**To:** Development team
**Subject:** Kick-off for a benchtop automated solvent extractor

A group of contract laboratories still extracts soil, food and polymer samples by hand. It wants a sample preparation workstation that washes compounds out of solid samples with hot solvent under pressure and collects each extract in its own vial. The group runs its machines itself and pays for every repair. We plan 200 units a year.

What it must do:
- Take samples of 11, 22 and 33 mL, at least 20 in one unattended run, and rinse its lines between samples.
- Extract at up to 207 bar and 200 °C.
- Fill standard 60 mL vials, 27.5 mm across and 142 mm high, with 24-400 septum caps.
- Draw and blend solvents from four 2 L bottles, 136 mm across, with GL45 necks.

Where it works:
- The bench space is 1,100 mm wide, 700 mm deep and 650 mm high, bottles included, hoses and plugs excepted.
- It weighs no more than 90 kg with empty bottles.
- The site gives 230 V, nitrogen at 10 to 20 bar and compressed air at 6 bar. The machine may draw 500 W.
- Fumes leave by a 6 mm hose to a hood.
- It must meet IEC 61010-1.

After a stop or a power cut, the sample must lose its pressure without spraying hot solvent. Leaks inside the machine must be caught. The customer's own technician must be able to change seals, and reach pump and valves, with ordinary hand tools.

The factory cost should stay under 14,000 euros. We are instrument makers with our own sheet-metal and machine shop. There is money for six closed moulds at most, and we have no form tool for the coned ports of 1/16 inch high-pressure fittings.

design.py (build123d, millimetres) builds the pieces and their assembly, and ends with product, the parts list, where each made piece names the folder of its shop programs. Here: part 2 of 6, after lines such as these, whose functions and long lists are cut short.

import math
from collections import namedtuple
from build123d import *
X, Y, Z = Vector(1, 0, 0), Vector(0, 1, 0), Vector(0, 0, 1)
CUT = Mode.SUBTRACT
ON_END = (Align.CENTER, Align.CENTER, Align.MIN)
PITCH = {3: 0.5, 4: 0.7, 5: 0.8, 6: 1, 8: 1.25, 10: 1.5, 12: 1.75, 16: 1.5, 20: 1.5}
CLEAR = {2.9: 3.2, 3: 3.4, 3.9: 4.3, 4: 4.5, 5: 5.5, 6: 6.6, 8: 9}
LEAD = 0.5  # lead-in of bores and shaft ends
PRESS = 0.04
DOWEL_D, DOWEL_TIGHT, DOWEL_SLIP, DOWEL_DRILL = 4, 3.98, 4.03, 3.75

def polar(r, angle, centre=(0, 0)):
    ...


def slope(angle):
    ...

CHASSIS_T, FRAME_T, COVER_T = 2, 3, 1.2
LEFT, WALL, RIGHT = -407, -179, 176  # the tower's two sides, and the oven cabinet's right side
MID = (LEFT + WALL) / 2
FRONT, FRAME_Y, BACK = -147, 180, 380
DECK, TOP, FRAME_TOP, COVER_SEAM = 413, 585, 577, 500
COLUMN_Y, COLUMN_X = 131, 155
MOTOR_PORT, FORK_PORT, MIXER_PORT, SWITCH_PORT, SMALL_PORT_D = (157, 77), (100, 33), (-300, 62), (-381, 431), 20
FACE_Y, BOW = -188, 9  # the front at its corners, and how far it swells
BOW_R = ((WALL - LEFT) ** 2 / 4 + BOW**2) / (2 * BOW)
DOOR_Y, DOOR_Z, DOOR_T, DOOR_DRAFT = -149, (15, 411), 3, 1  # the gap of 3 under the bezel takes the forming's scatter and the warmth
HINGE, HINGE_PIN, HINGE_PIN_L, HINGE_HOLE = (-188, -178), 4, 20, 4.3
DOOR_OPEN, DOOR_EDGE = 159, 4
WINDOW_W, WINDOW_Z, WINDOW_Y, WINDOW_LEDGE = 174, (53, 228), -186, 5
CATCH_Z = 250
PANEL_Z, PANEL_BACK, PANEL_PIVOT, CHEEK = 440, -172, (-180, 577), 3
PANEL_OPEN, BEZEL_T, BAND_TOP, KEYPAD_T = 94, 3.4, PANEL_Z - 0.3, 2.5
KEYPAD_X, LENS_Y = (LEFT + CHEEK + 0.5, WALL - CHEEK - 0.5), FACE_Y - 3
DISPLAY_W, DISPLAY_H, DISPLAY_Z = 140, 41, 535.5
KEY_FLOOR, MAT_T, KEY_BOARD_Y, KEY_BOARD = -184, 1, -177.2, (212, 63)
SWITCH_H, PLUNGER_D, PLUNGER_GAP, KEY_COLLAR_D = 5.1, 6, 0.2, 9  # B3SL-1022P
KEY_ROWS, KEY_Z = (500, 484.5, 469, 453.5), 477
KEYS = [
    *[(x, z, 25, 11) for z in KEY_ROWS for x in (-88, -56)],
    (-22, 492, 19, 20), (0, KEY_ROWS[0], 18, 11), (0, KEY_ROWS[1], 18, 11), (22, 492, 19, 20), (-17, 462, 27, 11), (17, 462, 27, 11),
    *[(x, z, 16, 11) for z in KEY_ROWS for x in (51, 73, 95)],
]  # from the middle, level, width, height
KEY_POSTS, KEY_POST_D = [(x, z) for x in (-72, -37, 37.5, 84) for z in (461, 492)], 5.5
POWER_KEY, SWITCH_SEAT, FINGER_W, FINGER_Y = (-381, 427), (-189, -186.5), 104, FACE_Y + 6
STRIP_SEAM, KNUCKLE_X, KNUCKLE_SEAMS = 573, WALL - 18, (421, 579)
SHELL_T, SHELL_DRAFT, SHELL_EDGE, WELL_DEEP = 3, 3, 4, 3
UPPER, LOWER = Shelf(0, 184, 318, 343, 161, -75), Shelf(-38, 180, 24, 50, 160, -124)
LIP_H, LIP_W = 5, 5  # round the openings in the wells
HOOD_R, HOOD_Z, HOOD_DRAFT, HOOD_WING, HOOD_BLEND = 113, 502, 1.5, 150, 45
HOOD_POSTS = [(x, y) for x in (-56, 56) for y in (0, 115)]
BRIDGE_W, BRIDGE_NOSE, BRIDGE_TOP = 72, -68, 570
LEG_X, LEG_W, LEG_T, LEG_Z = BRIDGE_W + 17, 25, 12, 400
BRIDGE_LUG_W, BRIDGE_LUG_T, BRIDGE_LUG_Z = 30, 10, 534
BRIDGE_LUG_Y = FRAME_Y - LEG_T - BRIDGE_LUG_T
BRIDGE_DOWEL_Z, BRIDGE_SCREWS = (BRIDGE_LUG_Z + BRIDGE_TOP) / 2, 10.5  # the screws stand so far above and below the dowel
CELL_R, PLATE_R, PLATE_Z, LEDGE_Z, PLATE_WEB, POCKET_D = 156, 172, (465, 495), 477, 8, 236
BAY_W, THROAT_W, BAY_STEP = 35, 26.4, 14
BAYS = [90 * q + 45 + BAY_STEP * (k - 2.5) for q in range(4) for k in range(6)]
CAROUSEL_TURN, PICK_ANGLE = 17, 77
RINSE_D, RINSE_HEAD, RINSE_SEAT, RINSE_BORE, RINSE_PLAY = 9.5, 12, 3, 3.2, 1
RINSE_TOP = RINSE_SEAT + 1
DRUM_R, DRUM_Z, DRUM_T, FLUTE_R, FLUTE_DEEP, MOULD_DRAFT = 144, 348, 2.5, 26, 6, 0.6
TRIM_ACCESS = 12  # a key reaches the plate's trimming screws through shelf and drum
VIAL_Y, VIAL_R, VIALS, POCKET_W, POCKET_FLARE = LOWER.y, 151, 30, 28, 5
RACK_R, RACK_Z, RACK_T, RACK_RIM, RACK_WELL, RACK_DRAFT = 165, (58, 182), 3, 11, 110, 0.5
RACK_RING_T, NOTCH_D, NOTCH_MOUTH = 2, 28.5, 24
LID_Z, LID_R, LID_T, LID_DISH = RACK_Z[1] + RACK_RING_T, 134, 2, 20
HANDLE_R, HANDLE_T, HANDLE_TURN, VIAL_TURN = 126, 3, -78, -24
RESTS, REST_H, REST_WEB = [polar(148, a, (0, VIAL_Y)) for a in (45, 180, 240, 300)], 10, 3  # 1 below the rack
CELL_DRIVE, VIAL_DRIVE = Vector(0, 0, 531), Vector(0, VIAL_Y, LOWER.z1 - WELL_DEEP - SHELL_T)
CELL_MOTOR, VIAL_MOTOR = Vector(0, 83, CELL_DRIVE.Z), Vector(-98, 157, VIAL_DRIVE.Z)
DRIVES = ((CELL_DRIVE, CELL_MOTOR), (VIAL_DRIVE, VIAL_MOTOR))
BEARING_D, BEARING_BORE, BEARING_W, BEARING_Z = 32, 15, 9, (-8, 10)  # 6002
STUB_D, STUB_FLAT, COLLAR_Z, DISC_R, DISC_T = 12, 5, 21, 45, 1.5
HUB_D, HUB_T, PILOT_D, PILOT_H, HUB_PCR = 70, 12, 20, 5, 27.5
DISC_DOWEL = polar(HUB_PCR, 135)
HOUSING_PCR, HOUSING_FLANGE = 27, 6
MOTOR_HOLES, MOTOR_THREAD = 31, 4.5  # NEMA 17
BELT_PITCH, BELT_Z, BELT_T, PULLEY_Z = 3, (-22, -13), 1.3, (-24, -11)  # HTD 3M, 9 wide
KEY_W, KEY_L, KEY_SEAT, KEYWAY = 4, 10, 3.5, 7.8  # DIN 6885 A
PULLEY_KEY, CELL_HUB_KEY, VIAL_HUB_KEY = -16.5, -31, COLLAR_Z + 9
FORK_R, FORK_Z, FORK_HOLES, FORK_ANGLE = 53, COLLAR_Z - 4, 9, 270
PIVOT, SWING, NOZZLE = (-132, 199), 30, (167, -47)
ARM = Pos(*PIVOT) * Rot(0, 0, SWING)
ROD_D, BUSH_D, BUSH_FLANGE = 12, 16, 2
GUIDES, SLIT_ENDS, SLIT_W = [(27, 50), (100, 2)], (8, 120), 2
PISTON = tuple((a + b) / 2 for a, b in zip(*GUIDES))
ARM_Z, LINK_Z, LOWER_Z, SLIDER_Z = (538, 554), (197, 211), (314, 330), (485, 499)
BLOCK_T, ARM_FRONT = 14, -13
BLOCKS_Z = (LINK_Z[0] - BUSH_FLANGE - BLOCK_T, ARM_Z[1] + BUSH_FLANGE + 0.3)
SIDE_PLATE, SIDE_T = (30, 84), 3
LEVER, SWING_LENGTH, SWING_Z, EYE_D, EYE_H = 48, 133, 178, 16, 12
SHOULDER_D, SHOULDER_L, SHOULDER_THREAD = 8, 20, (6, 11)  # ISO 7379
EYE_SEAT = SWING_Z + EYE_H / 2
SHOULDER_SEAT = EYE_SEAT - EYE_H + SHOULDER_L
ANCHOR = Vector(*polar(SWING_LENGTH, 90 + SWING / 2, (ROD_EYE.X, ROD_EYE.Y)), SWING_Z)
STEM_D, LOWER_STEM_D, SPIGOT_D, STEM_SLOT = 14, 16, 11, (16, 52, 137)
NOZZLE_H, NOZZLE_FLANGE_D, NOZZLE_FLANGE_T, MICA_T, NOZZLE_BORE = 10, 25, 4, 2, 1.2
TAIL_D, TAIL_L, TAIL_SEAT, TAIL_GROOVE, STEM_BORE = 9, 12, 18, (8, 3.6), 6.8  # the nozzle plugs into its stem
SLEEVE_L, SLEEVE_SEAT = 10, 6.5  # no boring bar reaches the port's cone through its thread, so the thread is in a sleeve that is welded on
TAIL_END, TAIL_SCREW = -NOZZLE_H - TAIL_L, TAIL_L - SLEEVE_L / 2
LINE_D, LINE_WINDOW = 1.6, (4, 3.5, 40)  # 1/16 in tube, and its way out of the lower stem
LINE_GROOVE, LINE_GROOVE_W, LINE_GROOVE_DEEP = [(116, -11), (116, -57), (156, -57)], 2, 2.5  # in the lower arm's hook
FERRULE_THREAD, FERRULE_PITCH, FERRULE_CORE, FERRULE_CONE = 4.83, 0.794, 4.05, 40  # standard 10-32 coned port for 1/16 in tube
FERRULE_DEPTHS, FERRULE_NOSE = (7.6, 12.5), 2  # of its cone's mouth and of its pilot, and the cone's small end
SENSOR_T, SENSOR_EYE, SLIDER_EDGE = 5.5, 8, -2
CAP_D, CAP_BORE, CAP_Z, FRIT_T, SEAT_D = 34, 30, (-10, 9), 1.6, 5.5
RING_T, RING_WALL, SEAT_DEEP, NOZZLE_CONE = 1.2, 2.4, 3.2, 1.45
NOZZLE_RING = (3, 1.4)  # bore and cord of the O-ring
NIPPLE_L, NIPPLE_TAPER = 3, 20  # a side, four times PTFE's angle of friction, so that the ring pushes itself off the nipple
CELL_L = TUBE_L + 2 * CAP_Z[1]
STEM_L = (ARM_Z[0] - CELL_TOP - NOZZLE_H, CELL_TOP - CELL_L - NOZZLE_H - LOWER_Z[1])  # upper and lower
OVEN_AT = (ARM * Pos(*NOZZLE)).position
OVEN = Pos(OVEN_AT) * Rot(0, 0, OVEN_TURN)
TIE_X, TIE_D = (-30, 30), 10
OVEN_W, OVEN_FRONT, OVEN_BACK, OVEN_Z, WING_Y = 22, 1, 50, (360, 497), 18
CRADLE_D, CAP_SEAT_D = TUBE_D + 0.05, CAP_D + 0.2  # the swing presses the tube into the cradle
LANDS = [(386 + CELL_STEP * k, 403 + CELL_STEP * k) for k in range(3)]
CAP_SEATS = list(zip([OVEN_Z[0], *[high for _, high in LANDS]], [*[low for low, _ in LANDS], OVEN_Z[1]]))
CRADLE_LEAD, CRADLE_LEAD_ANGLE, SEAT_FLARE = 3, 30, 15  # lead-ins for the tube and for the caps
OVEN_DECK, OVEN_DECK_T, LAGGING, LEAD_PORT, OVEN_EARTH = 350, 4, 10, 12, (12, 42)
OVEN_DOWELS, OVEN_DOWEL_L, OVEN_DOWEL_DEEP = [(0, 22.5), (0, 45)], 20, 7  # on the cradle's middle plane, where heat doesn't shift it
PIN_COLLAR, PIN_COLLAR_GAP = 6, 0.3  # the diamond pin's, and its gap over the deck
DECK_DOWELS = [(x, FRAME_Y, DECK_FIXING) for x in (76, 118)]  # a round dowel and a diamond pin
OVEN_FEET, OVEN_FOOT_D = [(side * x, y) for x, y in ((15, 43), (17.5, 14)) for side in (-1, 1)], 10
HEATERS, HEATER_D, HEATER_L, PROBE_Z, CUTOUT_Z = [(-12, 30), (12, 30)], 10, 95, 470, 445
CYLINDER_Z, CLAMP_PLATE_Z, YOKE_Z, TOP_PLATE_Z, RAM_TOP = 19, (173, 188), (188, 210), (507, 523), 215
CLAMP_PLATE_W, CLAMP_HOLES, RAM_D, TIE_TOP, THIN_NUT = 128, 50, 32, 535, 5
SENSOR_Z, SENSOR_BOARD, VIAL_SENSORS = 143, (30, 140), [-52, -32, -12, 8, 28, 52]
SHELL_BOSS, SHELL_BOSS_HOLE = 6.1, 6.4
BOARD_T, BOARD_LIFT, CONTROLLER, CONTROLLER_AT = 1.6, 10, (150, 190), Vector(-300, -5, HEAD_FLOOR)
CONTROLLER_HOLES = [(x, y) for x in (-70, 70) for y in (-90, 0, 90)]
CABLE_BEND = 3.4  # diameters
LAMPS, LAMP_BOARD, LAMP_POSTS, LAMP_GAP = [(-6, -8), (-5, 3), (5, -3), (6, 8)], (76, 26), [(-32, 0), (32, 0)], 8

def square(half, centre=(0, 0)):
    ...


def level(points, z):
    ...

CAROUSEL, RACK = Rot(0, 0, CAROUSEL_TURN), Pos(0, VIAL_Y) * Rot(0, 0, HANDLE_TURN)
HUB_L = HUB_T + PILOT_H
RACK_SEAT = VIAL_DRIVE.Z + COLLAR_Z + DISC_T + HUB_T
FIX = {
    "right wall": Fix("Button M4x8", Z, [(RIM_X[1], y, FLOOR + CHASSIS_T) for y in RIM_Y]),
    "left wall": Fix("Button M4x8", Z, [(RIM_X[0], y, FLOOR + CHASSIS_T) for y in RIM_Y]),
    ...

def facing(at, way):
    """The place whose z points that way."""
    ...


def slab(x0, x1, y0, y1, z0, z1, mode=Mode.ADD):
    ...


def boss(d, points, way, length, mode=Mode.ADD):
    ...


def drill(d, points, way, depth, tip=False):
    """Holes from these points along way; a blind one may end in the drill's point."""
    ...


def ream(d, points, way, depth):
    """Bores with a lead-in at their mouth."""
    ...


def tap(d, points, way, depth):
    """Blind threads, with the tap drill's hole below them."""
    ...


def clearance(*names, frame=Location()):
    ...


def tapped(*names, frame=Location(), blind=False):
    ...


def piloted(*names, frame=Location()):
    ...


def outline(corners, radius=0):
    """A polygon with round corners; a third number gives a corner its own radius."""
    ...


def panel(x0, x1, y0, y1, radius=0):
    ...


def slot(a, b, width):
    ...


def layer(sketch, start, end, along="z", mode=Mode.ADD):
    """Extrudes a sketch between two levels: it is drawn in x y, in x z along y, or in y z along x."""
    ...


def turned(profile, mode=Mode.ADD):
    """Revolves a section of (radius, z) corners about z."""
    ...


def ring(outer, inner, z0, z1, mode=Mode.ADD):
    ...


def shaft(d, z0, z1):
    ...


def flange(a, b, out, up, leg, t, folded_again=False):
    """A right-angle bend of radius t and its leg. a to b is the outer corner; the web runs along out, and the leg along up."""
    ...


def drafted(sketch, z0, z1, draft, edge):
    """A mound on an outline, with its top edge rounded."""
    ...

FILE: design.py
# Shelves and hood. Each formed shell is a body less the same body a wall smaller, which is also its tool.
def stem_slot(more=0, end=FRAME_Y + 30):
    return panel(STEM_SLOT[0] - more, STEM_SLOT[1] + more, STEM_SLOT[2] - more, end, 10 + more)


def spindle_opening(more=0):
    return slot((0, VIAL_Y), (0, VIAL_Y - 20), 2 * (DISC_R + 2 + more))


def trim_hole(more=0):
    with BuildSketch() as sketch:
        with Locations((0, -HUB_PCR)):
            Circle(TRIM_ACCESS / 2 + more)
    return sketch.sketch


def shelf_lips(shelf, wall):
    """The foot and the height of each lip that keeps a spill in the well, away from an opening."""
    top = LIP_W - wall * slope(22.5)
    if shelf is LOWER:
        return [(spindle_opening(top + LIP_H), LIP_H)]
    return [(trim_hole(top + LIP_H), LIP_H), (stem_slot(top + WELL_DEEP, FRAME_Y + 11), WELL_DEEP)]


def shelf_body(shelf, wall=0, skirt=0):
    inset = wall - skirt * slope(SHELL_DRAFT)
    x0, y1, floor = WALL - 20, FRAME_Y + 20, shelf.z1 - WELL_DEEP - wall
    with BuildSketch() as plan:
        with Locations((0, shelf.y)):
            Circle(shelf.r - inset)
        add(outline([(x0 + inset, shelf.nose + inset), (0, shelf.nose + inset), (0, shelf.y), (shelf.right - inset, shelf.y), (shelf.right - inset, y1 - inset), (x0 + inset, y1 - inset)]))
        joints = [v for v in plan.vertices() if abs(math.hypot(v.X, v.Y - shelf.y) - shelf.r + inset) < 0.01 and abs(v.Y - shelf.y) > 1]
        fillet(joints, 6 + inset)
        fillet([v for v in plan.vertices() if v.X < WALL - 10 or v.Y > FRAME_Y + 10], 10 - inset)
    with BuildPart() as body:
        add(drafted(plan.sketch, shelf.z0 - skirt, shelf.z1 - wall, SHELL_DRAFT, SHELL_EDGE - wall))
        with Locations((0, shelf.y, floor)):
            Cone(shelf.r - 16 + wall / 3, shelf.r - 12 + wall / 3, WELL_DEEP, align=ON_END, mode=CUT)
        for foot, high in shelf_lips(shelf, wall):
            extrude(Plane.XY.offset(floor) * foot, high, dir=Z, taper=45)
    return body.part


def shelf_shell(shelf):
    add(shelf_body(shelf))
    add(shelf_body(shelf, SHELL_T, 1), mode=CUT)
    slab(WALL + 0.5, RIGHT + 50, -300, FRAME_Y - 0.5, 0, TOP, Mode.INTERSECT)


def make_upper_shelf():
    with BuildPart() as part:
        shelf_shell(UPPER)
        layer(stem_slot(), UPPER.z0, UPPER.z1, mode=CUT)
        clearance("upper shelf")
        layer(trim_hole(), UPPER.z0, UPPER.z1 + LIP_H, mode=CUT)
    return part.part


def shelf_openings():
    return {
        "spindle": spindle_opening(),
        "motor": panel(VIAL_MOTOR.X - 42, VIAL_MOTOR.X + 25, COLUMN_Y + 2, FRAME_Y + 30, 5.5),
        "clamp cylinder": panel(OVEN_AT.X - 58, OVEN_AT.X + 58, OVEN_AT.Y - 82, FRAME_Y + 30, 8),
    }


def make_lower_shelf():
    with BuildPart() as part:
        shelf_shell(LOWER)
        for opening in shelf_openings().values():
            layer(opening, LOWER.z0, LOWER.z1 + LIP_H, mode=CUT)
        clearance("lower shelf", "rack rests")
    return part.part


def make_shelf_bracket():
    t, top = FRAME_T, UPPER.z1 - WELL_DEEP - SHELL_T
    x0, y1, leg = WALL + 2 * t, FRAME_Y - 2 * t, top - UPPER.z0
    with BuildPart() as part:
        layer(outline([(x0, -62), (-120, -62, 10), (-30, -125, 10), (30, -125, 10), (152, 30, 10), (152, y1), (x0, y1)]), top - t, top)
        flange((WALL, -62, top), (WALL, 50, top), -X, -Z, leg, t)
        for a, b in (-170, -140), (126, 152):
            flange((a, FRAME_Y, top), (b, FRAME_Y, top), Y, -Z, leg, t)
        layer(panel(-32, 54, 126, FRAME_Y + 30, 10), top - t, top, mode=CUT)  # the lower arm's hook rises into this when it finds no cell
        layer(panel(-70, 70, -45, 90, 20), top - t, top, mode=CUT)
        tapped("shelf bracket side", "shelf bracket rear", "upper shelf")
    return part.part


def hood_body(wall=0, skirt=0):
    """Its left side blends into a wing, which runs on to the tower and covers the pivot's screws."""
    more = skirt * slope(HOOD_DRAFT) - wall
    r, wing, left, rear = HOOD_R + more, HOOD_WING - more, WALL - 20, FRAME_Y + 20
    with BuildSketch() as plan:
        add(outline([(r, 0, 0), (r, rear), (left, rear), (left, wing), (-r, wing, HOOD_BLEND - more), (-r, 0, 0)], 10))
        Circle(r)
    return drafted(plan.sketch, HOOD_Z - skirt, FRAME_TOP - wall, HOOD_DRAFT, SHELL_EDGE + 1 - wall)


def make_hood():
    with BuildPart() as part:
        add(hood_body())
        add(hood_body(SHELL_T, 1), mode=CUT)
        slab(WALL + 0.5, RIGHT, -300, FRAME_Y - 0.5, 0, TOP, Mode.INTERSECT)
        clearance("hood")
    return part.part


# Door and control head
def bow(inset=0):
    """All that lies behind the swelling front."""
    with BuildPart() as body:
        with Locations((MID, FACE_Y - BOW + BOW_R, -50)):
            Cylinder(BOW_R - inset, TOP + 100, align=ON_END)
    return body.part


def seam(x0, x1, z, width, deep):
    """A level groove in the swelling front."""
    with BuildPart() as groove:
        slab(x0, x1, FACE_Y - BOW - 1, PANEL_PIVOT[0], z - width / 2, z + width / 2)
        add(bow(deep), mode=CUT)
    return groove.part


def door_body(wall=0, skirt=0):
    inset = wall - skirt * slope(DOOR_DRAFT)
    with BuildPart() as body:
        extrude(Plane.XZ.offset(-DOOR_Y - skirt) * panel(LEFT + inset, WALL - inset, DOOR_Z[0] + inset, DOOR_Z[1] - inset, 5 - inset), 60, dir=-Y, taper=DOOR_DRAFT)
        add(bow(wall), mode=Mode.INTERSECT)
        fillet(body.faces().sort_by(Axis.Y)[0].outer_wire().edges(), DOOR_EDGE - wall)
        recess = panel(MID - WINDOW_W / 2 - wall, MID + WINDOW_W / 2 + wall, WINDOW_Z[0] - wall, WINDOW_Z[1] + wall, 2 + wall)
        extrude(Plane.XZ.offset(-WINDOW_Y - wall) * recess, 20, dir=-Y, taper=-3, mode=CUT)
        fillet(body.faces().sort_by(Axis.Y)[0].inner_wires()[0].edges(), DOOR_EDGE - wall)
    return body.part


def window_pane(inset):
    return panel(MID - WINDOW_W / 2 + inset, MID + WINDOW_W / 2 - inset, WINDOW_Z[0] + inset, WINDOW_Z[1] - inset, 3.5)


def make_door():
    with BuildPart() as part:
        add(door_body())
        add(door_body(DOOR_T, 1), mode=CUT)
        layer(window_pane(WINDOW_LEDGE), WINDOW_Y - 1, WINDOW_Y + DOOR_T + 1, "y", CUT)
        drill(HINGE_HOLE, level([HINGE], DOOR_Z[0]), Z, 5)
        drill(HINGE_HOLE, level([HINGE], DOOR_Z[1]), -Z, 5)
    return part.part


def make_window():
    with BuildPart() as part:
        layer(window_pane(0.5), WINDOW_Y - 2, WINDOW_Y, "y")
    return part.part


def make_catch_block():
    x, deep = LEFT + DOOR_T, 18
    with BuildPart() as part:
        layer(outline([(x, DOOR_Y), (x + 14, DOOR_Y), (x + 14, DOOR_Y - 6), (x + 4, DOOR_Y - deep), (x + deep * slope(DOOR_DRAFT), DOOR_Y - deep)]), CATCH_Z - 14, CATCH_Z + 14)
        drill(10.1, [(x + 7, DOOR_Y, CATCH_Z)], -Y, 2)
    return part.part


def forward(sketch, y, depth=55, draft=MOULD_DRAFT, mode=Mode.ADD):
    """A drafted extrusion of a sketch in x z, from this level toward the front; toward the rear if the depth is negative."""
    extrude(Plane.XZ.offset(-y) * sketch, abs(depth), dir=-Y if depth > 0 else Y, taper=draft, mode=mode)


def bezel_body():
    """All that shows from the front: a band under the keypad, two cheeks, and the plate that is screwed to the head."""
    t, z0, back = BEZEL_T, DECK + 1, FRONT - BEZEL_T
    with BuildPart() as body:
        forward(panel(LEFT, WALL, z0, TOP, 1.5), FRONT)
        add(bow(), mode=Mode.INTERSECT)
        forward(panel(LEFT + t, WALL - t, BAND_TOP, TOP + 5, 1), back, draft=-MOULD_DRAFT, mode=CUT)  # room for the keypad
        forward(panel(LEFT + 2, WALL - 2, TOP - t, TOP), FRONT, FRONT - PANEL_BACK - 0.5)  # the keypad opens against this rail
        for x in LEFT + 2, WALL - 10:
            forward(panel(x, x + 8, PANEL_Z + 8, PANEL_Z + 10.4), back, back - PANEL_BACK)  # and shuts on these ribs
        forward(panel(MID - FINGER_W / 2, MID + FINGER_W / 2, z0 + t, PANEL_Z + 5, 3), FINGER_Y, draft=-MOULD_DRAFT, mode=CUT)  # finger recess
        forward(power_key(-1.2), SWITCH_SEAT[0], 10, -3, CUT)
        forward(panel(LEFT + 24, WALL - 24, PANEL_Z + 8, TOP - 10, 5), FRONT, 5, -3, CUT)
        add(seam(KNUCKLE_X, WALL, KNUCKLE_SEAMS[0], 1.2, 0.8), mode=CUT)  # over the door's hinge
        clearance("bezel")
    return body.part


def power_key(inset=0):
    x, z = POWER_KEY
    return panel(x - 15 + inset, x + 15 - inset, z - 7 + inset, z + 7 - inset, 4 - inset / 2)


def bezel_moulding():
    t, z0 = BEZEL_T, DECK + 1
    with BuildPart() as hollow:
        forward(outline([(LEFT + t, z0 + t), (HINGE[0] - 9, z0 + t), (HINGE[0] - 6, z0 + t + 0.8), (WALL - t, z0 + t + 0.8), (WALL - t, BAND_TOP - t), (LEFT + t, BAND_TOP - t)]), FRONT)
        add(bow(CHEEK - 0.2), mode=Mode.INTERSECT)
        forward(panel(MID - FINGER_W / 2 - CHEEK, MID + FINGER_W / 2 + CHEEK, z0, PANEL_Z), FINGER_Y + CHEEK, draft=-MOULD_DRAFT, mode=CUT)
        forward(panel(POWER_KEY[0] - 18.5, POWER_KEY[0] + 18.5, z0, PANEL_Z), SWITCH_SEAT[1], 10, -3, CUT)
    with BuildPart() as part:
        add(bezel_body())
        add(hollow.part, mode=CUT)
        layer(panel(SWITCH_PORT[0] - 13, SWITCH_PORT[0] + 13, SWITCH_PORT[1], SWITCH_PORT[1] + 13, 2), FRONT - 1.7, FRONT, "y", CUT)  # room for the grommet
        layer(power_key(), FACE_Y - BOW, FACE_Y + 3, "y", CUT)
    return part.part


def make_bezel():
    with BuildPart() as part:
        add(bezel_moulding())
        drill(8.8, [(LEFT, *PANEL_PIVOT)], X, WALL - LEFT)
        drill(HINGE_PIN - 0.1, level([HINGE], DECK), Z, 10)
    return part.part


def key_outline(x, z, w, h, gap=0):
    return panel(MID + x - w / 2 - gap, MID + x + w / 2 + gap, z - h / 2 - gap, z + h / 2 + gap, (7 if 15 < h < DISPLAY_H else 2.5) + gap)


def display_outline(gap):
    return key_outline(0, DISPLAY_Z, DISPLAY_W, DISPLAY_H, gap)


def keypad_outline(inset=0):
    return panel(KEYPAD_X[0] + inset, KEYPAD_X[1] - inset, PANEL_Z + inset, TOP - inset, 1)


def keypad_body():
    """The housing as it looks from outside; the mould parts at the pivot."""
    y, front = PANEL_PIVOT[0], FACE_Y - BOW - 1
    with BuildPart() as body:
        forward(keypad_outline(), y)
        forward(keypad_outline(), y, y - PANEL_BACK)
        layer(outline([(front, DECK), (PANEL_BACK, DECK), (PANEL_BACK, TOP, TOP - PANEL_PIVOT[1]), (front, TOP)]), LEFT, WALL, "x", Mode.INTERSECT)
        add(bow(), mode=Mode.INTERSECT)
        add(seam(LEFT, WALL, STRIP_SEAM, 1.8, 1.1), mode=CUT)  # under the top strip
        add(seam(KNUCKLE_X, WALL, KNUCKLE_SEAMS[1], 1.2, 0.8), mode=CUT)  # at its right end
        forward(display_outline(0), LENS_Y, draft=-1, mode=CUT)
    return body.part


def lifting_tab(inset=0):
    """The tab, and all behind it as far as the pivot."""
    with BuildPart() as tab:
        forward(panel(MID - FINGER_W / 2 + 6, MID + FINGER_W / 2 - 6, PANEL_Z - 7, PANEL_Z + 3, 3), PANEL_PIVOT[0], 25, 3)
        add(bow(inset), mode=Mode.INTERSECT)
    return tab.part


def keypad_moulding():
    t, front = KEYPAD_T, FACE_Y - BOW
    posts = [(x, 0, z) for name in ("key board", "display") for x, _, z in FIX[name].points]
    with BuildPart() as post:
        turned([(0.95, front), (3.6, front), (3.4, KEY_FLOOR), (KEY_POST_D / 2, KEY_FLOOR), (KEY_POST_D / 2 - 0.1, KEY_BOARD_Y), (1.15, KEY_BOARD_Y)])  # the key mat lies on its shoulder
    with BuildPart() as hollow:
        forward(keypad_outline(t), PANEL_BACK)
        add(bow(t), mode=Mode.INTERSECT)
        forward(display_outline(t), LENS_Y + t, draft=-1, mode=CUT)
        add([facing(p, Y) * post.part for p in posts], mode=CUT)
        for x in KEYPAD_X[0] + 12, KEYPAD_X[1] - 14:
            forward(panel(x, x + 2, PANEL_PIVOT[1] - 8, TOP), PANEL_BACK, draft=-MOULD_DRAFT, mode=CUT)  # ribs that carry the hinges' inner ends
    with BuildPart() as part:
        add(keypad_body())
        add(lifting_tab() - lifting_tab(t))
        add(hollow.part, mode=CUT)
        layer(display_outline(-2), front, KEY_FLOOR, "y", CUT)
        layer(Sketch([key_outline(*key, gap=0.5).face() for key in KEYS]), front, KEY_FLOOR, "y", CUT)
    return part.part


def make_keypad_housing():
    with BuildPart() as part:
        add(keypad_moulding())
        drill(7.9, [(KEYPAD_X[0], *PANEL_PIVOT)], X, 16)
        drill(7.9, [(KEYPAD_X[1], *PANEL_PIVOT)], -X, 16)
    return part.part


def make_key_mat():
    """Silicone keys on one web. Each has a plunger just clear of its switch, and the board holds the web against the posts' shoulders by eight collars."""
    back, posts = KEY_FLOOR + MAT_T, [(MID + x, z) for x, z in KEY_POSTS]
    with BuildPart() as part:
        extrude(Plane.XZ.offset(-KEY_FLOOR) * Sketch([key_outline(*key, gap=0.2).face() for key in KEYS]), 15, dir=-Y, taper=1)
        add(bow(-0.6), mode=Mode.INTERSECT)
        layer(panel(MID - KEY_BOARD[0] / 2, MID + KEY_BOARD[0] / 2, KEY_Z - KEY_BOARD[1] / 2, KEY_Z + KEY_BOARD[1] / 2, 3), KEY_FLOOR, back, "y")
        boss(PLUNGER_D, [(MID + x, back, z) for x, z, _, _ in KEYS], Y, KEY_BOARD_Y - SWITCH_H - PLUNGER_GAP - back)
        with Locations([facing((x, back, z), Y) for x, z in posts]):
            Cone(KEY_COLLAR_D / 2, KEY_COLLAR_D / 2 - 0.2, KEY_BOARD_Y - back, align=ON_END)
        drill(KEY_POST_D - 0.2, [(x, KEY_FLOOR, z) for x, z in posts], Y, KEY_BOARD_Y - KEY_FLOOR)  # stretched over the posts
    return part.part


def make_lens():
    with BuildPart() as part:
        layer(display_outline(-0.3), LENS_Y - 2, LENS_Y, "y")
    return part.part


def circuit_board(size, holes, d=3.2):
    with BuildPart() as part:
        layer(panel(-size[0] / 2, size[0] / 2, -size[1] / 2, size[1] / 2, 2), 0, BOARD_T)
        drill(d, level(holes, 0), Z, BOARD_T)
    return part.part


KEY_BOARD_HOLES = [(x, z - KEY_Z) for x, z in KEY_POSTS]
SENSOR_BOARD_HOLES = [(0, z - SENSOR_Z) for _, _, z in FIX["sensor board"].points]


def make_controller_board():
    return circuit_board(CONTROLLER, CONTROLLER_HOLES)


def make_keypad_board():
    return circuit_board(KEY_BOARD, KEY_BOARD_HOLES)


def make_sensor_board():
    with BuildPart() as part:
        add(circuit_board(SENSOR_BOARD, SENSOR_BOARD_HOLES, SHELL_BOSS_HOLE))
        drill(2.5, [(0, y + side * 1.9, 0) for y in VIAL_SENSORS for side in (-1, 1)], Z, BOARD_T)  # for the pegs of the TCRT5000
    return part.part


def make_lamp_board():
    return circuit_board(LAMP_BOARD, LAMP_POSTS)


# Carousel drives
def drive_holes(name, at, motor):
    drill(40.2, [at], -Z, FRAME_T)
    for (x, y), width in [((motor.X, motor.Y), 23), *[(p, CLEAR[3]) for p in square(MOTOR_HOLES / 2, (motor.X, motor.Y))]]:
        layer(slot((x, y - 1.5), (x, y + 1.5), width), at.Z - FRAME_T, at.Z, mode=CUT)  # the motor slides to tension the belt
    tapped(name + " housing", name + " fork")


def make_bridge():
    t, z0, back = FRAME_T, CELL_DRIVE.Z - FRAME_T, FRAME_Y - LEG_T
    with BuildPart() as part:
        slab(-BRIDGE_W + 2 * t, BRIDGE_W - 2 * t, BRIDGE_NOSE, back, z0, CELL_DRIVE.Z)
        for side in -1, 1:
            flange((side * BRIDGE_W, BRIDGE_NOSE, z0), (side * BRIDGE_W, back, z0), X * side, Z, BRIDGE_TOP - z0, t)
        layer(stem_slot(), z0, CELL_DRIVE.Z, mode=CUT)
        drive_holes("cell", *DRIVES[0])
        drill(4, level(HOOD_POSTS, z0), Z, t)
    return part.part


def make_bridge_lug():
    """Welded to the bridge's side, it takes the carousel's moment into the leg. Its origin is in line with the dowel."""
    x, frame = BRIDGE_W - LEG_X, Pos(LEG_X, BRIDGE_LUG_Y + BRIDGE_LUG_T / 2)
    with BuildPart() as part:
        slab(x, x + BRIDGE_LUG_W, -BRIDGE_LUG_T / 2, BRIDGE_LUG_T / 2, BRIDGE_LUG_Z, BRIDGE_TOP)
        clearance("bridge top", "bridge foot", frame=frame)
        drill(DOWEL_SLIP, [(0, -BRIDGE_LUG_T / 2, BRIDGE_DOWEL_Z)], Y, BRIDGE_LUG_T)
    return part.part


def make_bridge_leg():
    """It leads the bridge's moment down the frame."""
    with BuildPart() as part:
        slab(-LEG_W / 2, LEG_W / 2, FRAME_Y - LEG_T, FRAME_Y, LEG_Z, BRIDGE_TOP)
        clearance("bridge top", "bridge legs", frame=Pos(LEG_X, 0))
        tapped("bridge foot", frame=Pos(LEG_X, 0))
        drill(DOWEL_TIGHT, [(0, FRAME_Y, BRIDGE_DOWEL_Z)], -Y, LEG_T)
    return part.part


def make_drive_plate():
    with BuildPart() as part:
        layer(outline([(-88, -112), (88, -112), (88, -50), (32, 72), (-70, 130), (-70, 179), (-128, 179), (-152, 130), (-152, 105), (-88, 0)], 6), VIAL_DRIVE.Z - FRAME_T, VIAL_DRIVE.Z)
        drive_holes("vial", *DRIVES[1])
        drill(8, [VIAL_DRIVE + (22, -FORK_R, 0)], -Z, FRAME_T)
        clearance("lower shelf", "drive plate")
    return part.part


def make_bearing_housing():
    r, z0, z1 = BEARING_D / 2 - 0.01, BEARING_Z[0], BEARING_Z[1] + BEARING_W  # N7
    with BuildPart() as part:
        turned([(13.5, z0 - 2), (20 - LEAD, z0 - 2), (20, z0 - 2 + LEAD), (20, 0), (33, 0), (33, HOUSING_FLANGE), (21, HOUSING_FLANGE), (21, z1), (r + LEAD, z1), (r, z1 - LEAD), (r, z0), (13.5, z0)])
        clearance("cell housing", frame=Pos(CELL_DRIVE))
    return part.part


def make_bearing_spacer():
    with BuildPart() as part:
        ring(BEARING_D - 0.2, 28, BEARING_Z[0] + BEARING_W, BEARING_Z[1])
    return part.part


def make_inner_spacer():
    """It keeps the end screw's pull off the balls."""
    with BuildPart() as part:
        ring(19, BEARING_BORE + 0.2, BEARING_Z[0] + BEARING_W, BEARING_Z[1])
    return part.part


def key_shape(z):
    return slot((0, z - (KEY_L - KEY_W) / 2), (0, z + (KEY_L - KEY_W) / 2), KEY_W)


def spindle(z0, z1, keys):
    """Its ends stop 0.3 short, so that the end screws draw pulley, hub and disc tight."""
    z0, z1, r, seat, step = z0 + 0.3, z1 - 0.3, STUB_D / 2 - 0.01, BEARING_BORE / 2 + 0.004, BEARING_Z[0] + 0.3
    with BuildPart() as part:
        turned([(0, z0), (r - LEAD, z0), (r, z0 + LEAD), (r, step), (seat - LEAD, step), (seat, step + LEAD), (seat, BEARING_Z[1] + BEARING_W), (10, BEARING_Z[1] + BEARING_W),
                (10, COLLAR_Z), (r, COLLAR_Z), (r, z1 - LEAD), (r - LEAD, z1), (0, z1)])
        tap(5, [(0, 0, z0)], Z, 12)
        tap(5, [(0, 0, z1)], -Z, 12)
        for z in keys:
            layer(key_shape(z), KEY_SEAT, STUB_D, "x", CUT)
    return part.part


def make_cell_spindle():
    with BuildPart() as part:
        add(spindle(PULLEY_Z[0] - HUB_L, COLLAR_Z + DISC_T, (PULLEY_KEY, CELL_HUB_KEY)))
        slab(-STUB_D, -STUB_FLAT, -STUB_D / 2, STUB_D / 2, COLLAR_Z, COLLAR_Z + DISC_T, CUT)  # clocks the index disc
    return part.part


def make_vial_spindle():
    return spindle(PULLEY_Z[0], COLLAR_Z + DISC_T + HUB_L, (PULLEY_KEY, VIAL_HUB_KEY))


def make_hub():
    r = STUB_D / 2
    with BuildPart() as part:
        turned([(r + LEAD, 0), (HUB_D / 2 - LEAD, 0), (HUB_D / 2, LEAD), (HUB_D / 2, HUB_T - LEAD), (HUB_D / 2 - LEAD, HUB_T), (PILOT_D / 2 - 0.03, HUB_T), (PILOT_D / 2 - 0.03, HUB_L - LEAD),
                (PILOT_D / 2 - 0.03 - LEAD, HUB_L), (r, HUB_L), (r, LEAD)])
        drill(5, level([polar(HUB_PCR, 90 * k) for k in range(4)], 0), Z, HUB_T)
        drill(DOWEL_TIGHT, level([DISC_DOWEL], 0), Z, HUB_T)
        slab(0, KEYWAY, -KEY_W / 2, KEY_W / 2, 0, HUB_L, CUT)
    return part.part


def index_disc(bore, angles):
    """One slot for each station; the first is wider, and marks home."""
    ring(2 * DISC_R, bore, COLLAR_Z, COLLAR_Z + DISC_T)
    slots = [slot(polar(DISC_R - 6, a), polar(DISC_R + 2, a), 1.6 if k else 3.2).face() for k, a in enumerate(angles)]
    layer(Sketch(slots), COLLAR_Z, COLLAR_Z + DISC_T, mode=CUT)


def make_cell_disc():
    """A station's slot is in the fork when the station is at the nozzles. The plate's slots trim the play of its flat."""
    with BuildPart() as part:
        index_disc(STUB_D + 0.2, [a + FORK_ANGLE - PICK_ANGLE for a in (0, 90, 180, 270, *BAYS)])
        slab(-STUB_D, -STUB_FLAT - 0.1, -STUB_D / 2, STUB_D / 2, COLLAR_Z, COLLAR_Z + DISC_T)
    return part.part

def make_vial_disc():
    """The rack has no trim, so its disc is reamed to the spindle and dowelled to the hub that drives the rack."""
    with BuildPart() as part:
        index_disc(STUB_D, [360 * k / VIALS for k in range(VIALS)])
        drill(DOWEL_SLIP, level([DISC_DOWEL], COLLAR_Z), Z, DISC_T)
    return part.part


def make_fork_post():
    with BuildPart() as part:
        layer(slot((-FORK_HOLES, -FORK_R), (FORK_HOLES, -FORK_R), 9), 0, FORK_Z)
        drill(CLEAR[3], [(x, -FORK_R, 0) for x in (-FORK_HOLES, FORK_HOLES)], Z, FORK_Z)
    return part.part


# Carousels
def bay(angle, width):
    return slot(polar(CELL_R, angle), polar(PLATE_R + 30, angle), width).face()


def make_cell_plate():
    z0, z1 = PLATE_Z
    rinse = level([polar(CELL_R, 90 * k) for k in range(4)], z1)
    with BuildPart() as part:
        for width, low, high, tip in (THROAT_W, z0, LEDGE_Z, 4), (BAY_W, LEDGE_Z, z1, 2.5):
            with BuildSketch(mode=Mode.PRIVATE) as star:
                add(Rot(0, 0, BAYS[0]) * Circle(PLATE_R, mode=Mode.PRIVATE))
                add([bay(a, width) for a in BAYS], mode=CUT)
                fillet([v for v in star.vertices() if math.hypot(v.X, v.Y) > PLATE_R - 0.1], tip)
            layer(star.sketch, low, high)
        drill(POCKET_D, [(0, 0, z0)], Z, z1 - z0 - PLATE_WEB)
        drill(PILOT_D, [(0, 0, z1)], -Z, PLATE_WEB)
        for k in range(4):
            layer(Rot(0, 0, 90 * k) * slot((HUB_PCR, -2.5), (HUB_PCR, 2.5), CLEAR[5] + 0.3), z0, z1, mode=CUT)
        drill(RINSE_D + RINSE_PLAY, rinse, -Z, z1 - z0)
        drill(RINSE_HEAD + RINSE_PLAY, rinse, -Z, RINSE_SEAT)
        tapped("drum", frame=CAROUSEL, blind=True)
    return part.part


def make_drum():
    with BuildPart() as part:
        for wall, mode in (0, Mode.ADD), (DRUM_T, CUT):
            high = PLATE_Z[0] - wall - DRUM_Z
            lean = high * slope(MOULD_DRAFT)
            with BuildPart(mode=mode):
                with Locations((0, 0, DRUM_Z)):
                    Cone(DRUM_R - wall, DRUM_R - wall - lean, high, align=ON_END)
                    with Locations([Rot(0, 0, a) * Pos(DRUM_R - FLUTE_DEEP + FLUTE_R, 0) for a in BAYS]):
                        Cone(FLUTE_R + wall, FLUTE_R + wall + lean, high, align=ON_END, mode=CUT)
        clearance("drum", frame=CAROUSEL)
        drill(TRIM_ACCESS + 2, level([p[:2] for p in FIX["cell plate"].points], PLATE_Z[0]), -Z, DRUM_T)
    return part.part


def nozzle_seat(z, way):
    """The cone that centres a nozzle, and the recess for its sealing ring: corners from the face inward."""
    return [(SEAT_D / 2 + 1.5, z), (SEAT_D / 2, z + way * 1.5), (SEAT_D / 2, z + way * SEAT_DEEP)]


def make_rinse_tube():
    """Each end has a cap's seat and sealing ring; it floats in the plate, so that the nozzles centre it."""
    r, top, foot, bore = RINSE_D / 2, RINSE_TOP, RINSE_TOP - CELL_L, RINSE_BORE / 2
    with BuildPart() as part:
        turned([(r, foot), (r, 0), (RINSE_HEAD / 2, 0), (RINSE_HEAD / 2, top), *nozzle_seat(top, -1), (bore, top - SEAT_DEEP), (bore, foot + SEAT_DEEP), *reversed(nozzle_seat(foot, 1))])
    return part.part


def make_rack():
    z0, z1 = RACK_Z
    t, lean = RACK_T, slope(RACK_DRAFT)
    stations = [Rot(0, 0, 360 * (k + 0.5) / VIALS) for k in range(VIALS)]
    with BuildPart() as pocket:
        with BuildSketch(Plane.XY.offset(z0 + t)):
            with BuildLine():
                back = ThreePointArc([polar(POCKET_W / 2, a, (VIAL_R, 0)) for a in (90 + POCKET_FLARE, 180, 270 - POCKET_FLARE)])
                Polyline(back @ 0, back @ 0 - (back % 0) * 20, back @ 1 + (back % 1) * 20, back @ 1)
            make_face()
        extrude(amount=z1 - z0, dir=Z, taper=-RACK_DRAFT)
    with BuildPart() as hollow:
        turned([(0, z0), (VIAL_R - 8, z0), (VIAL_R - 8 - (z1 - z0) * lean, z1 - t), (RACK_WELL + t + 1, z1 - t), (RACK_WELL + t - 1, RACK_SEAT), (0, RACK_SEAT)])
        with Locations([s * Pos(VIAL_R, 0, z0) for s in stations]):
            Cone(POCKET_W / 2 + t - 0.3, POCKET_W / 2 + t - 0.3 + (z1 - z0) * lean, z1 - z0, align=ON_END, mode=CUT)
        with Locations([(x, 0, z1 - 16) for x in (-HANDLE_R, HANDLE_R)]):
            Cone(3.8, 4.1, 16, align=ON_END, mode=CUT)
    with BuildPart() as part:
        turned([(0, z0), (RACK_R + 1, z0), (RACK_R + 1 - (z1 - z0) * lean, z1, 2), (RACK_WELL + 1, z1), (RACK_WELL - 1, RACK_SEAT + t, 2), (0, RACK_SEAT + t)])
        add([s * pocket.part for s in stations], mode=CUT)
        turned([(RACK_R + 0.1, z0), (RACK_R + 2.7, z0), (RACK_R + 2.5, z0 + RACK_RIM), (RACK_R + 0.3, z0 + RACK_RIM)])  # the rim that keeps the vials' feet
        add(hollow.part, mode=CUT)
        drill(PILOT_D + 0.25, [(0, 0, RACK_SEAT)], Z, t)
        drill(8.8, FIX["drive pin"].points, Z, t)
        piloted("handle", frame=RACK)
    return part.part


def make_rack_ring():
    """It caps the ribs. Its notches are narrower at the mouth than a vial, which so comes out only upward."""
    with BuildPart() as part:
        with BuildSketch(Plane.XY.offset(RACK_Z[1])) as plan:
            Circle(RACK_R)
            with PolarLocations(VIAL_R, VIALS, 180 / VIALS):
                Circle(NOTCH_D / 2, mode=CUT)
                Rectangle(NOTCH_D, NOTCH_MOUTH, align=(Align.MIN, Align.CENTER), mode=CUT)
            fillet([v for v in plan.vertices() if math.hypot(v.X, v.Y) > RACK_R - 0.1 and abs(v.Y) > 0.1], 3)
            Circle(RACK_WELL + 2, mode=CUT)
        extrude(amount=RACK_RING_T)
        clearance("handle", frame=RACK)
    return part.part


def make_rack_rest():
    """It holds the shelf down, and bears the rack where the needles or a one-sided load tip it."""
    with BuildPart() as part:
        turned([(CLEAR[4] / 2, 0), (7, 0), (7, REST_H - 1), (6, REST_H), (4, REST_H), (4, REST_WEB), (CLEAR[4] / 2, REST_WEB)])
    return part.part


def lid_body(wall=0, skirt=0):
    """The dished lid and all below it."""
    top, r = LID_Z + LID_T - wall, RACK_WELL - 3
    with BuildPart() as body:
        with BuildSketch(Plane.XZ):
            with BuildLine():
                Polyline((r, top), (LID_R + skirt, top), (LID_R + skirt, top - 40), (0, top - 40), (0, top - LID_DISH))
                TangentArc((0, top - LID_DISH), (r, top), tangent=(1, 0))
            make_face()
        revolve(axis=Axis.Z)
    return body.part


def make_rack_lid():
    with BuildPart() as part:
        add(lid_body())
        add(lid_body(LID_T, 5), mode=CUT)
        clearance("handle", frame=RACK)
    return part.part


def make_handle():
    end, z = HANDLE_R + 11, LID_Z + LID_T
    with BuildPart() as part:
        layer(outline([(-end + 3, -11), (end - 12, -11), (end, 0), (end - 12, 11), (-end + 3, 11)], 3), z, z + HANDLE_T)
        clearance("handle", frame=RACK)
    return part.part


# Transfer arm
def pivot_end(front):
    """The corners that the upper arm and the bottom link share: round the rear guide rod, the post and the side plate's seat."""
    return [(11, 62), (11, 16), (-14, 16), (-14, ARM_FRONT, 10), (SIDE_PLATE[0] - 8, ARM_FRONT, 1), (SIDE_PLATE[0] - 2, ARM_FRONT + SIDE_T, 4), *front]


def make_upper_arm():
    (z0, z1), (u, v) = ARM_Z, NOZZLE
    with BuildPart() as part:
        layer(outline(pivot_end([(117, ARM_FRONT + SIDE_T, 1), (117, 10), (u - 14, 10), (u - 14, v - 13), (u + 14, v - 13), (u + 14, 32), (u + 2, 44), (42, 44), (42, 62)]), 3.5), z0, z1)
        ream(BUSH_D, [(0, 0, z1)], -Z, z1 - z0)
        ream(ROD_D + 0.02, level(GUIDES, z0), Z, z1 - z0)
        ream(SPIGOT_D, [(u, v, z0)], Z, z1 - z0)
        drill(10, level([PISTON], z0), Z, z1 - z0)
        for name, (x, y), end in zip(("rear clamp", "front clamp"), GUIDES, SLIT_ENDS):
            tap(4, FIX[name].points, -FIX[name].way, 22)
            drill(CLEAR[4], FIX[name].points, -FIX[name].way, 12)
            slab(x, end, y - SLIT_W / 2, y + SLIT_W / 2, z0, z1, CUT)
        tapped("side plate", "upper clip", frame=ARM, blind=True)
    return part.part


def eye_boss(at):
    """It reaches down to an eye of the swing cylinder. The screw's shoulder is let into it, so that the thread isn't bent."""
    boss(EYE_D, level([at], EYE_SEAT), Z, LINK_Z[0] - EYE_SEAT)
    drill(SHOULDER_THREAD[0], level([at], EYE_SEAT), Z, LINK_Z[1] - EYE_SEAT)
    ream(SHOULDER_D, level([at], EYE_SEAT), Z, SHOULDER_SEAT - EYE_SEAT)


def make_bottom_link():
    z0, z1 = LINK_Z
    with BuildPart() as part:
        layer(outline(pivot_end([(SIDE_PLATE[1] + 2, ARM_FRONT + SIDE_T, 4), (SIDE_PLATE[1] + 8, ARM_FRONT, 1), (111, ARM_FRONT), (111, 14), (42, 62)]), 3.5), z0, z1)
        ream(BUSH_D, [(0, 0, z0)], Z, z1 - z0)
        ream(ROD_D + 0.1, level(GUIDES, z1), -Z, 8)
        clearance("guide rods", frame=ARM)
        eye_boss((LEVER, 0))
        tapped("side plate", frame=ARM, blind=True)
    return part.part


def make_side_plate():
    with BuildPart() as part:
        layer(panel(*SIDE_PLATE, LINK_Z[0], ARM_Z[1], 2), ARM_FRONT, ARM_FRONT + SIDE_T, "y")
        clearance("side plate", "grip sensors", frame=ARM)
    return part.part


def carrier(heel, front, z0, z1, screws):
    """A plate on one end of the grip cylinder, with a bush on each guide rod."""
    layer(outline([(14, 37), *heel, (84, SLIDER_EDGE), (89, -11), *front, (92, 24), (92, 54), (48, 54), (40, 63), (14, 63)], 4), z0, z1)
    ream(BUSH_D, level(GUIDES, z1), -Z, z1 - z0)
    clearance(screws, frame=ARM)


def make_slider():
    with BuildPart() as part:
        carrier([(36, 28), (36, SLIDER_EDGE)], [(113, -11), (113, 15)], *SLIDER_Z, "slider")
        tapped("grip flag", frame=ARM, blind=True)
        drill(ROD_D + 2.5, level([PISTON], SLIDER_Z[0]), Z, SLIDER_Z[1] - SLIDER_Z[0])
    return part.part


def line_groove():
    with BuildLine() as way:
        FilletPolyline(LINE_GROOVE, radius=CABLE_BEND * LINE_D)
    return way.wire()


def make_lower_arm():
    """It hooks round the front of the left tie rod; its heel carries the end of the outlet coil, and the line lies sunk in the hook."""
    u, v = NOZZLE
    with BuildPart() as part:
        carrier([(9, 20), (9, 8), (22, SLIDER_EDGE)], [(107, -11), (107, v - 17), (u + 12, v - 17), (u + 12, v + 11), (u - 12, v + 11), (u - 12, v - 3), (124, v - 3), (124, 15)], *LOWER_Z, "lower arm")
        ream(SPIGOT_D, [(u, v, LOWER_Z[1])], -Z, LOWER_Z[1] - LOWER_Z[0])
        tapped("lower clip", frame=ARM, blind=True)
        with BuildSketch(Plane.XY.offset(LOWER_Z[1])):
            SlotArc(line_groove(), LINE_GROOVE_W)
        extrude(amount=-LINE_GROOVE_DEEP, mode=CUT)
    return part.part


def stem(d, length):
    """A rigid tube for the solvent line: pressed into its arm below z = 0; a set screw keeps the nozzle in its other end."""
    r, end, bore, seat = (SPIGOT_D + PRESS) / 2, LOWER_Z[0] - LOWER_Z[1], STEM_BORE / 2, TAIL_D / 2
    turned([(bore, end), (r - LEAD, end), (r, end + LEAD), (r, 0), (d / 2, 0), (d / 2, length), (seat + 0.3, length), (seat, length - 0.3), (seat, length - TAIL_SEAT), (bore, length - TAIL_SEAT)])
    drill(3, [(-d / 2, 0, length - TAIL_SCREW)], X, d / 2)


def make_upper_stem():
    with BuildPart() as part:
        stem(STEM_D, STEM_L[0])
    return part.part


def line_window():
    width, low, high = LINE_WINDOW
    return slot((0, low), (0, high), width)


def make_lower_stem():
    """The line passes the window in a gentle curve, and slides in it when the nozzle is lifted out."""
    with BuildPart() as part:
        stem(LOWER_STEM_D, STEM_L[1])
        layer(line_window(), -LOWER_STEM_D, 0, "x", CUT)
    return part.part


def ferrule_seat(d):
    """How deep the cone of a 10-32 port has this diameter."""
    return FERRULE_DEPTHS[0] + (FERRULE_CORE - d) / 2 / slope(FERRULE_CONE / 2)


def nozzle(d, *flange):
    """Its shoulder, z = 0, bears on the cap; the cone centres it, and the tapered nipple seals and lets go by itself. The tail has the cone and the pilot of the line's 10-32 port."""
    h, cone, tail, spigot, pilot = NOZZLE_H, NOZZLE_CONE, TAIL_D / 2 - 0.03, SLEEVE_SEAT / 2 - 0.01, LINE_D + 0.05
    (mouth, deep), nose, seam = FERRULE_DEPTHS, ferrule_seat(FERRULE_NOSE), TAIL_END + SLEEVE_L
    nipple = [(NOZZLE_RING[0] / 2 + (SEAT_DEEP - NOZZLE_RING[1] / 2 - z) * slope(NIPPLE_TAPER), z) for z in (NIPPLE_L, cone)]
    port = [(2 * spigot, mouth + 0.3), (2 * spigot - 0.6, mouth), (FERRULE_CORE, mouth), (FERRULE_NOSE, nose), (pilot, nose), (pilot, deep), (NOZZLE_BORE, deep)]
    turned([(NOZZLE_BORE / 2, NIPPLE_L), *nipple, (SEAT_D / 2, cone), (SEAT_D / 2 + cone, 0), (d / 2 - 0.2, 0), (d / 2, -0.2), *flange, (STEM_D / 2, -h), (tail, -h),
            (tail, seam + LEAD), (tail - LEAD, seam), (spigot, seam), *[(across / 2, TAIL_END + depth) for across, depth in port]])


def make_port_sleeve():
    """It has the port's thread and the groove for the set screw, and stays dry. The laser weld lies sunk between its chamfer and the nozzle's, and is dressed flush."""
    r, seam, floor = TAIL_D / 2 - 0.03, TAIL_END + SLEEVE_L, TAIL_END + FERRULE_DEPTHS[0] - 0.1
    (groove, width), middle = TAIL_GROOVE, -NOZZLE_H - TAIL_SCREW
    with BuildPart() as part:
        turned([(FERRULE_THREAD / 2, TAIL_END), (r - LEAD, TAIL_END), (r, TAIL_END + LEAD), (r, seam - LEAD), (r - LEAD, seam), (SLEEVE_SEAT / 2, seam), (SLEEVE_SEAT / 2, floor), (FERRULE_THREAD / 2, floor)])
        ring(TAIL_D, groove, middle - width / 2, middle + width / 2, CUT)
    return part.part


def make_upper_nozzle():
    """The top plate bears on its flange through a mica washer, so that the clamp holds it against the pressure and draws little heat."""
    with BuildPart() as part:
        nozzle(NOZZLE_FLANGE_D, (NOZZLE_FLANGE_D / 2, -NOZZLE_FLANGE_T), (STEM_D / 2, -NOZZLE_FLANGE_T))
    return part.part


def make_lower_nozzle():
    with BuildPart() as part:
        nozzle(STEM_D)
    return part.part


def make_pivot_block():
    with BuildPart() as part:
        layer(outline([(-22, FRAME_Y + FRAME_T - PIVOT[1], 1), (22, FRAME_Y + FRAME_T - PIVOT[1], 1), (22, 4), (10, 14), (-10, 14), (-22, 4)], 4), 0, BLOCK_T)
        ream(ROD_D + 0.02, [(0, 0, BLOCK_T)], -Z, BLOCK_T)
        tapped("pivot blocks", frame=Pos(*PIVOT, BLOCKS_Z[0]), blind=True)
        drill(5, [(0, 14, BLOCK_T / 2)], -Y, 14)
        drill(DOWEL_TIGHT, [(0, 0, BLOCK_T / 2)], -Y, PIVOT[1] - FRAME_Y)
    return part.part


def make_anchor_block():
    with BuildPart() as part:
        layer(outline([(WALL, 306, 1), (WALL + 20, 306), (ANCHOR.X + 9, ANCHOR.Y - 8), (ANCHOR.X + 9, ANCHOR.Y + 9), (ANCHOR.X - 12, ANCHOR.Y + 9), (WALL + 15, 352, 10), (WALL, 352, 1)], 5), *LINK_Z)
        eye_boss((ANCHOR.X, ANCHOR.Y))
        tapped("anchor block", blind=True)
    return part.part


# Oven and clamp
def cap_seat():
    """It opens toward the front along its tangents."""
    x, y = polar(CAP_SEAT_D / 2, SEAT_FLARE)
    mouth = x + (y - OVEN_FRONT) * slope(SEAT_FLARE)
    with BuildSketch() as sketch:
        with BuildLine():
            ThreePointArc((x, y), (0, CAP_SEAT_D / 2), (-x, y))
            Polyline((-x, y), (-mouth, OVEN_FRONT), (mouth, OVEN_FRONT), (x, y))
        make_face()
    return sketch.sketch


def cradle_lead():
    """Where the lead-in meets the cradle, and where the front."""
    y = OVEN_FRONT + CRADLE_LEAD
    x = math.sqrt(CRADLE_D**2 / 4 - y**2)
    return (x, y), (x + CRADLE_LEAD * slope(CRADLE_LEAD_ANGLE), OVEN_FRONT)


def make_oven_block():
    """It fits the rear half of the whole cell: lands for the tube, and between them seats for the caps of the three cell lengths."""
    z0, z1 = OVEN_Z
    with BuildPart() as part:
        slab(-OVEN_W, OVEN_W, OVEN_FRONT, OVEN_BACK, z0, z1)
        for low, high in LANDS[:2]:
            for side in -1, 1:
                slab(side * 20, side * 39, -9, WING_Y, low, high)
        drill(CRADLE_D, [(0, 0, z0)], Z, z1 - z0)
        layer(outline([*cradle_lead(), *[(-x, y) for x, y in reversed(cradle_lead())]]), z0, z1, mode=CUT)
        for low, high in CAP_SEATS:
            layer(cap_seat(), low, high, mode=CUT)
        drill(DOWEL_TIGHT, level(OVEN_DOWELS, z0), Z, OVEN_DOWEL_DEEP)
        drill(DOWEL_DRILL, level(OVEN_DOWELS, z0), Z, OVEN_DOWEL_DEEP + 2, tip=True)
        drill(TIE_D + 0.3, [(x, 0, z0) for x in TIE_X], Z, z1 - z0)
        drill(HEATER_D + 0.1, level(HEATERS, z0), Z, HEATER_L, tip=True)
        drill(4, [(0, OVEN_BACK, PROBE_Z)], -Y, 9)  # the thermocouple ends behind the top land
        drill(4 - PITCH[4], [(0, OVEN_BACK, PROBE_Z)], -Y, 31, tip=True)
        tap(4, [(0, OVEN_BACK, CUTOUT_Z)], -Y, 8)
        tapped("oven", "oven shield", "oven earth", frame=OVEN, blind=True)
    return part.part


def make_oven_pad():
    """It only insulates: the block stands on four ceramic spacers, and leaves the pad room to grow."""
    with BuildPart() as part:
        layer(panel(-OVEN_W - 3, OVEN_W + 3, 6, OVEN_BACK + 3, 3), OVEN_DECK, OVEN_Z[0] - 0.3)
        boss(LEAD_PORT - 0.6, level(HEATERS, OVEN_DECK), -Z, OVEN_DECK_T + 1)  # they line the deck's holes for the heaters' leads
        drill(PIN_COLLAR + 0.5, level(OVEN_DOWELS, OVEN_Z[0]), -Z, 20)
        drill(LOWER_STEM_D + 6, [(0, 0, OVEN_Z[0])], -Z, 20)
        drill(6.5, level(HEATERS, OVEN_Z[0]), -Z, 20)
        drill(OVEN_FOOT_D + 0.5, level(OVEN_FEET, OVEN_Z[0]), -Z, 20)
    return part.part


def make_oven_lagging():
    with BuildPart() as part:
        layer(panel(-OVEN_W - 2, OVEN_W + 2, OVEN_Z[0] + 1, OVEN_Z[1], 3), OVEN_BACK, OVEN_BACK + LAGGING, "y")
        drill(19, [(0, OVEN_BACK, CUTOUT_Z)], Y, LAGGING)
        drill(11, [(0, OVEN_BACK, PROBE_Z)], Y, LAGGING)
        clearance("oven shield", frame=OVEN)
    return part.part


def make_oven_shield():
    y, x, z0, z1 = OVEN_BACK + LAGGING, OVEN_W + 6, OVEN_Z[0] + 1, OVEN_Z[1]
    with BuildPart() as part:
        slab(2 - x, x - 2, y, y + 1, z0, z1)
        for side in -1, 1:
            flange((side * x, y + 1, z0), (side * x, y + 1, z1), X * side, -Y, y - WING_Y - 1, 1)
        drill(19, [(0, y, CUTOUT_Z)], Y, 1)
        drill(11, [(0, y, PROBE_Z)], Y, 1)
        clearance("oven shield", frame=OVEN)
    return part.part


def make_oven_deck():
    t, y0, y1 = OVEN_DECK_T, FRAME_Y + FRAME_T, BACK - COVER_T - FRAME_T
    under = OVEN_DECK - t
    with BuildPart() as part:
        layer(outline([(70, y0 + 2 * t), (124, y0 + 2 * t), (124, y1 - 2 * t), (-8, y1 - 2 * t), (-8, 220, 6), (70, 220, 6)]), under, OVEN_DECK)
        flange((70, y0, OVEN_DECK), (124, y0, OVEN_DECK), -Y, -Z, 34, t)
        flange((-8, y1, OVEN_DECK), (124, y1, OVEN_DECK), Y, -Z, 34, t)
        layer(slot((OVEN_AT.X + 1, OVEN_AT.Y), (OVEN_AT.X + 6, 205), 22), under, OVEN_DECK, mode=CUT)
        drill(TIE_D + 1, [(OVEN * Pos(x, 0, under)).position for x in TIE_X], Z, t)
        drill(LEAD_PORT, [(OVEN * Pos(*at, under)).position for at in HEATERS], Z, t)
        drill(DOWEL_SLIP, [(OVEN * Pos(*at, under)).position for at in OVEN_DOWELS], Z, t)
        drill(DOWEL_TIGHT, DECK_DOWELS, Y, FRAME_T + t)
        clearance("oven")
        tapped("oven deck front", "oven deck rear")
    return part.part


def make_clamp_plate():
    half, (z0, z1) = CLAMP_PLATE_W / 2, CLAMP_PLATE_Z
    with BuildPart() as part:
        layer(panel(-half, half, -half, half, 4), z0, z1)
        drill(RAM_D + 2, [(0, 0, z0)], Z, z1 - z0)
        clearance("clamp plate", frame=Pos(OVEN_AT))
        tapped("yoke", frame=Pos(OVEN_AT))
    return part.part


def make_yoke():
    z0, z1 = YOKE_Z
    with BuildPart() as part:
        layer(panel(-40, 40, -27, 27, 4), z0, z1)
        drill(RAM_D + 1, [(0, 0, z0)], Z, z1 - z0)
        drill(TIE_D, [(x, 0, z0) for x in TIE_X], Z, z1 - z0)
        clearance("yoke", frame=OVEN)
        drill(14, FIX["yoke"].points, Z, 9)
    return part.part


TIE_THREADS = (YOKE_Z[1] - YOKE_Z[0] + 3, TIE_TOP - TOP_PLATE_Z[0] + THIN_NUT + 3)


def make_tie_rod():
    with BuildPart() as part:
        shaft(TIE_D, YOKE_Z[0], TIE_TOP)
    return part.part


def make_tie_sleeve():
    """It stops the clamp under the oven deck when the springs lift it."""
    with BuildPart() as part:
        ring(16, TIE_D + 1, YOKE_Z[1], OVEN_DECK - OVEN_DECK_T)
    return part.part
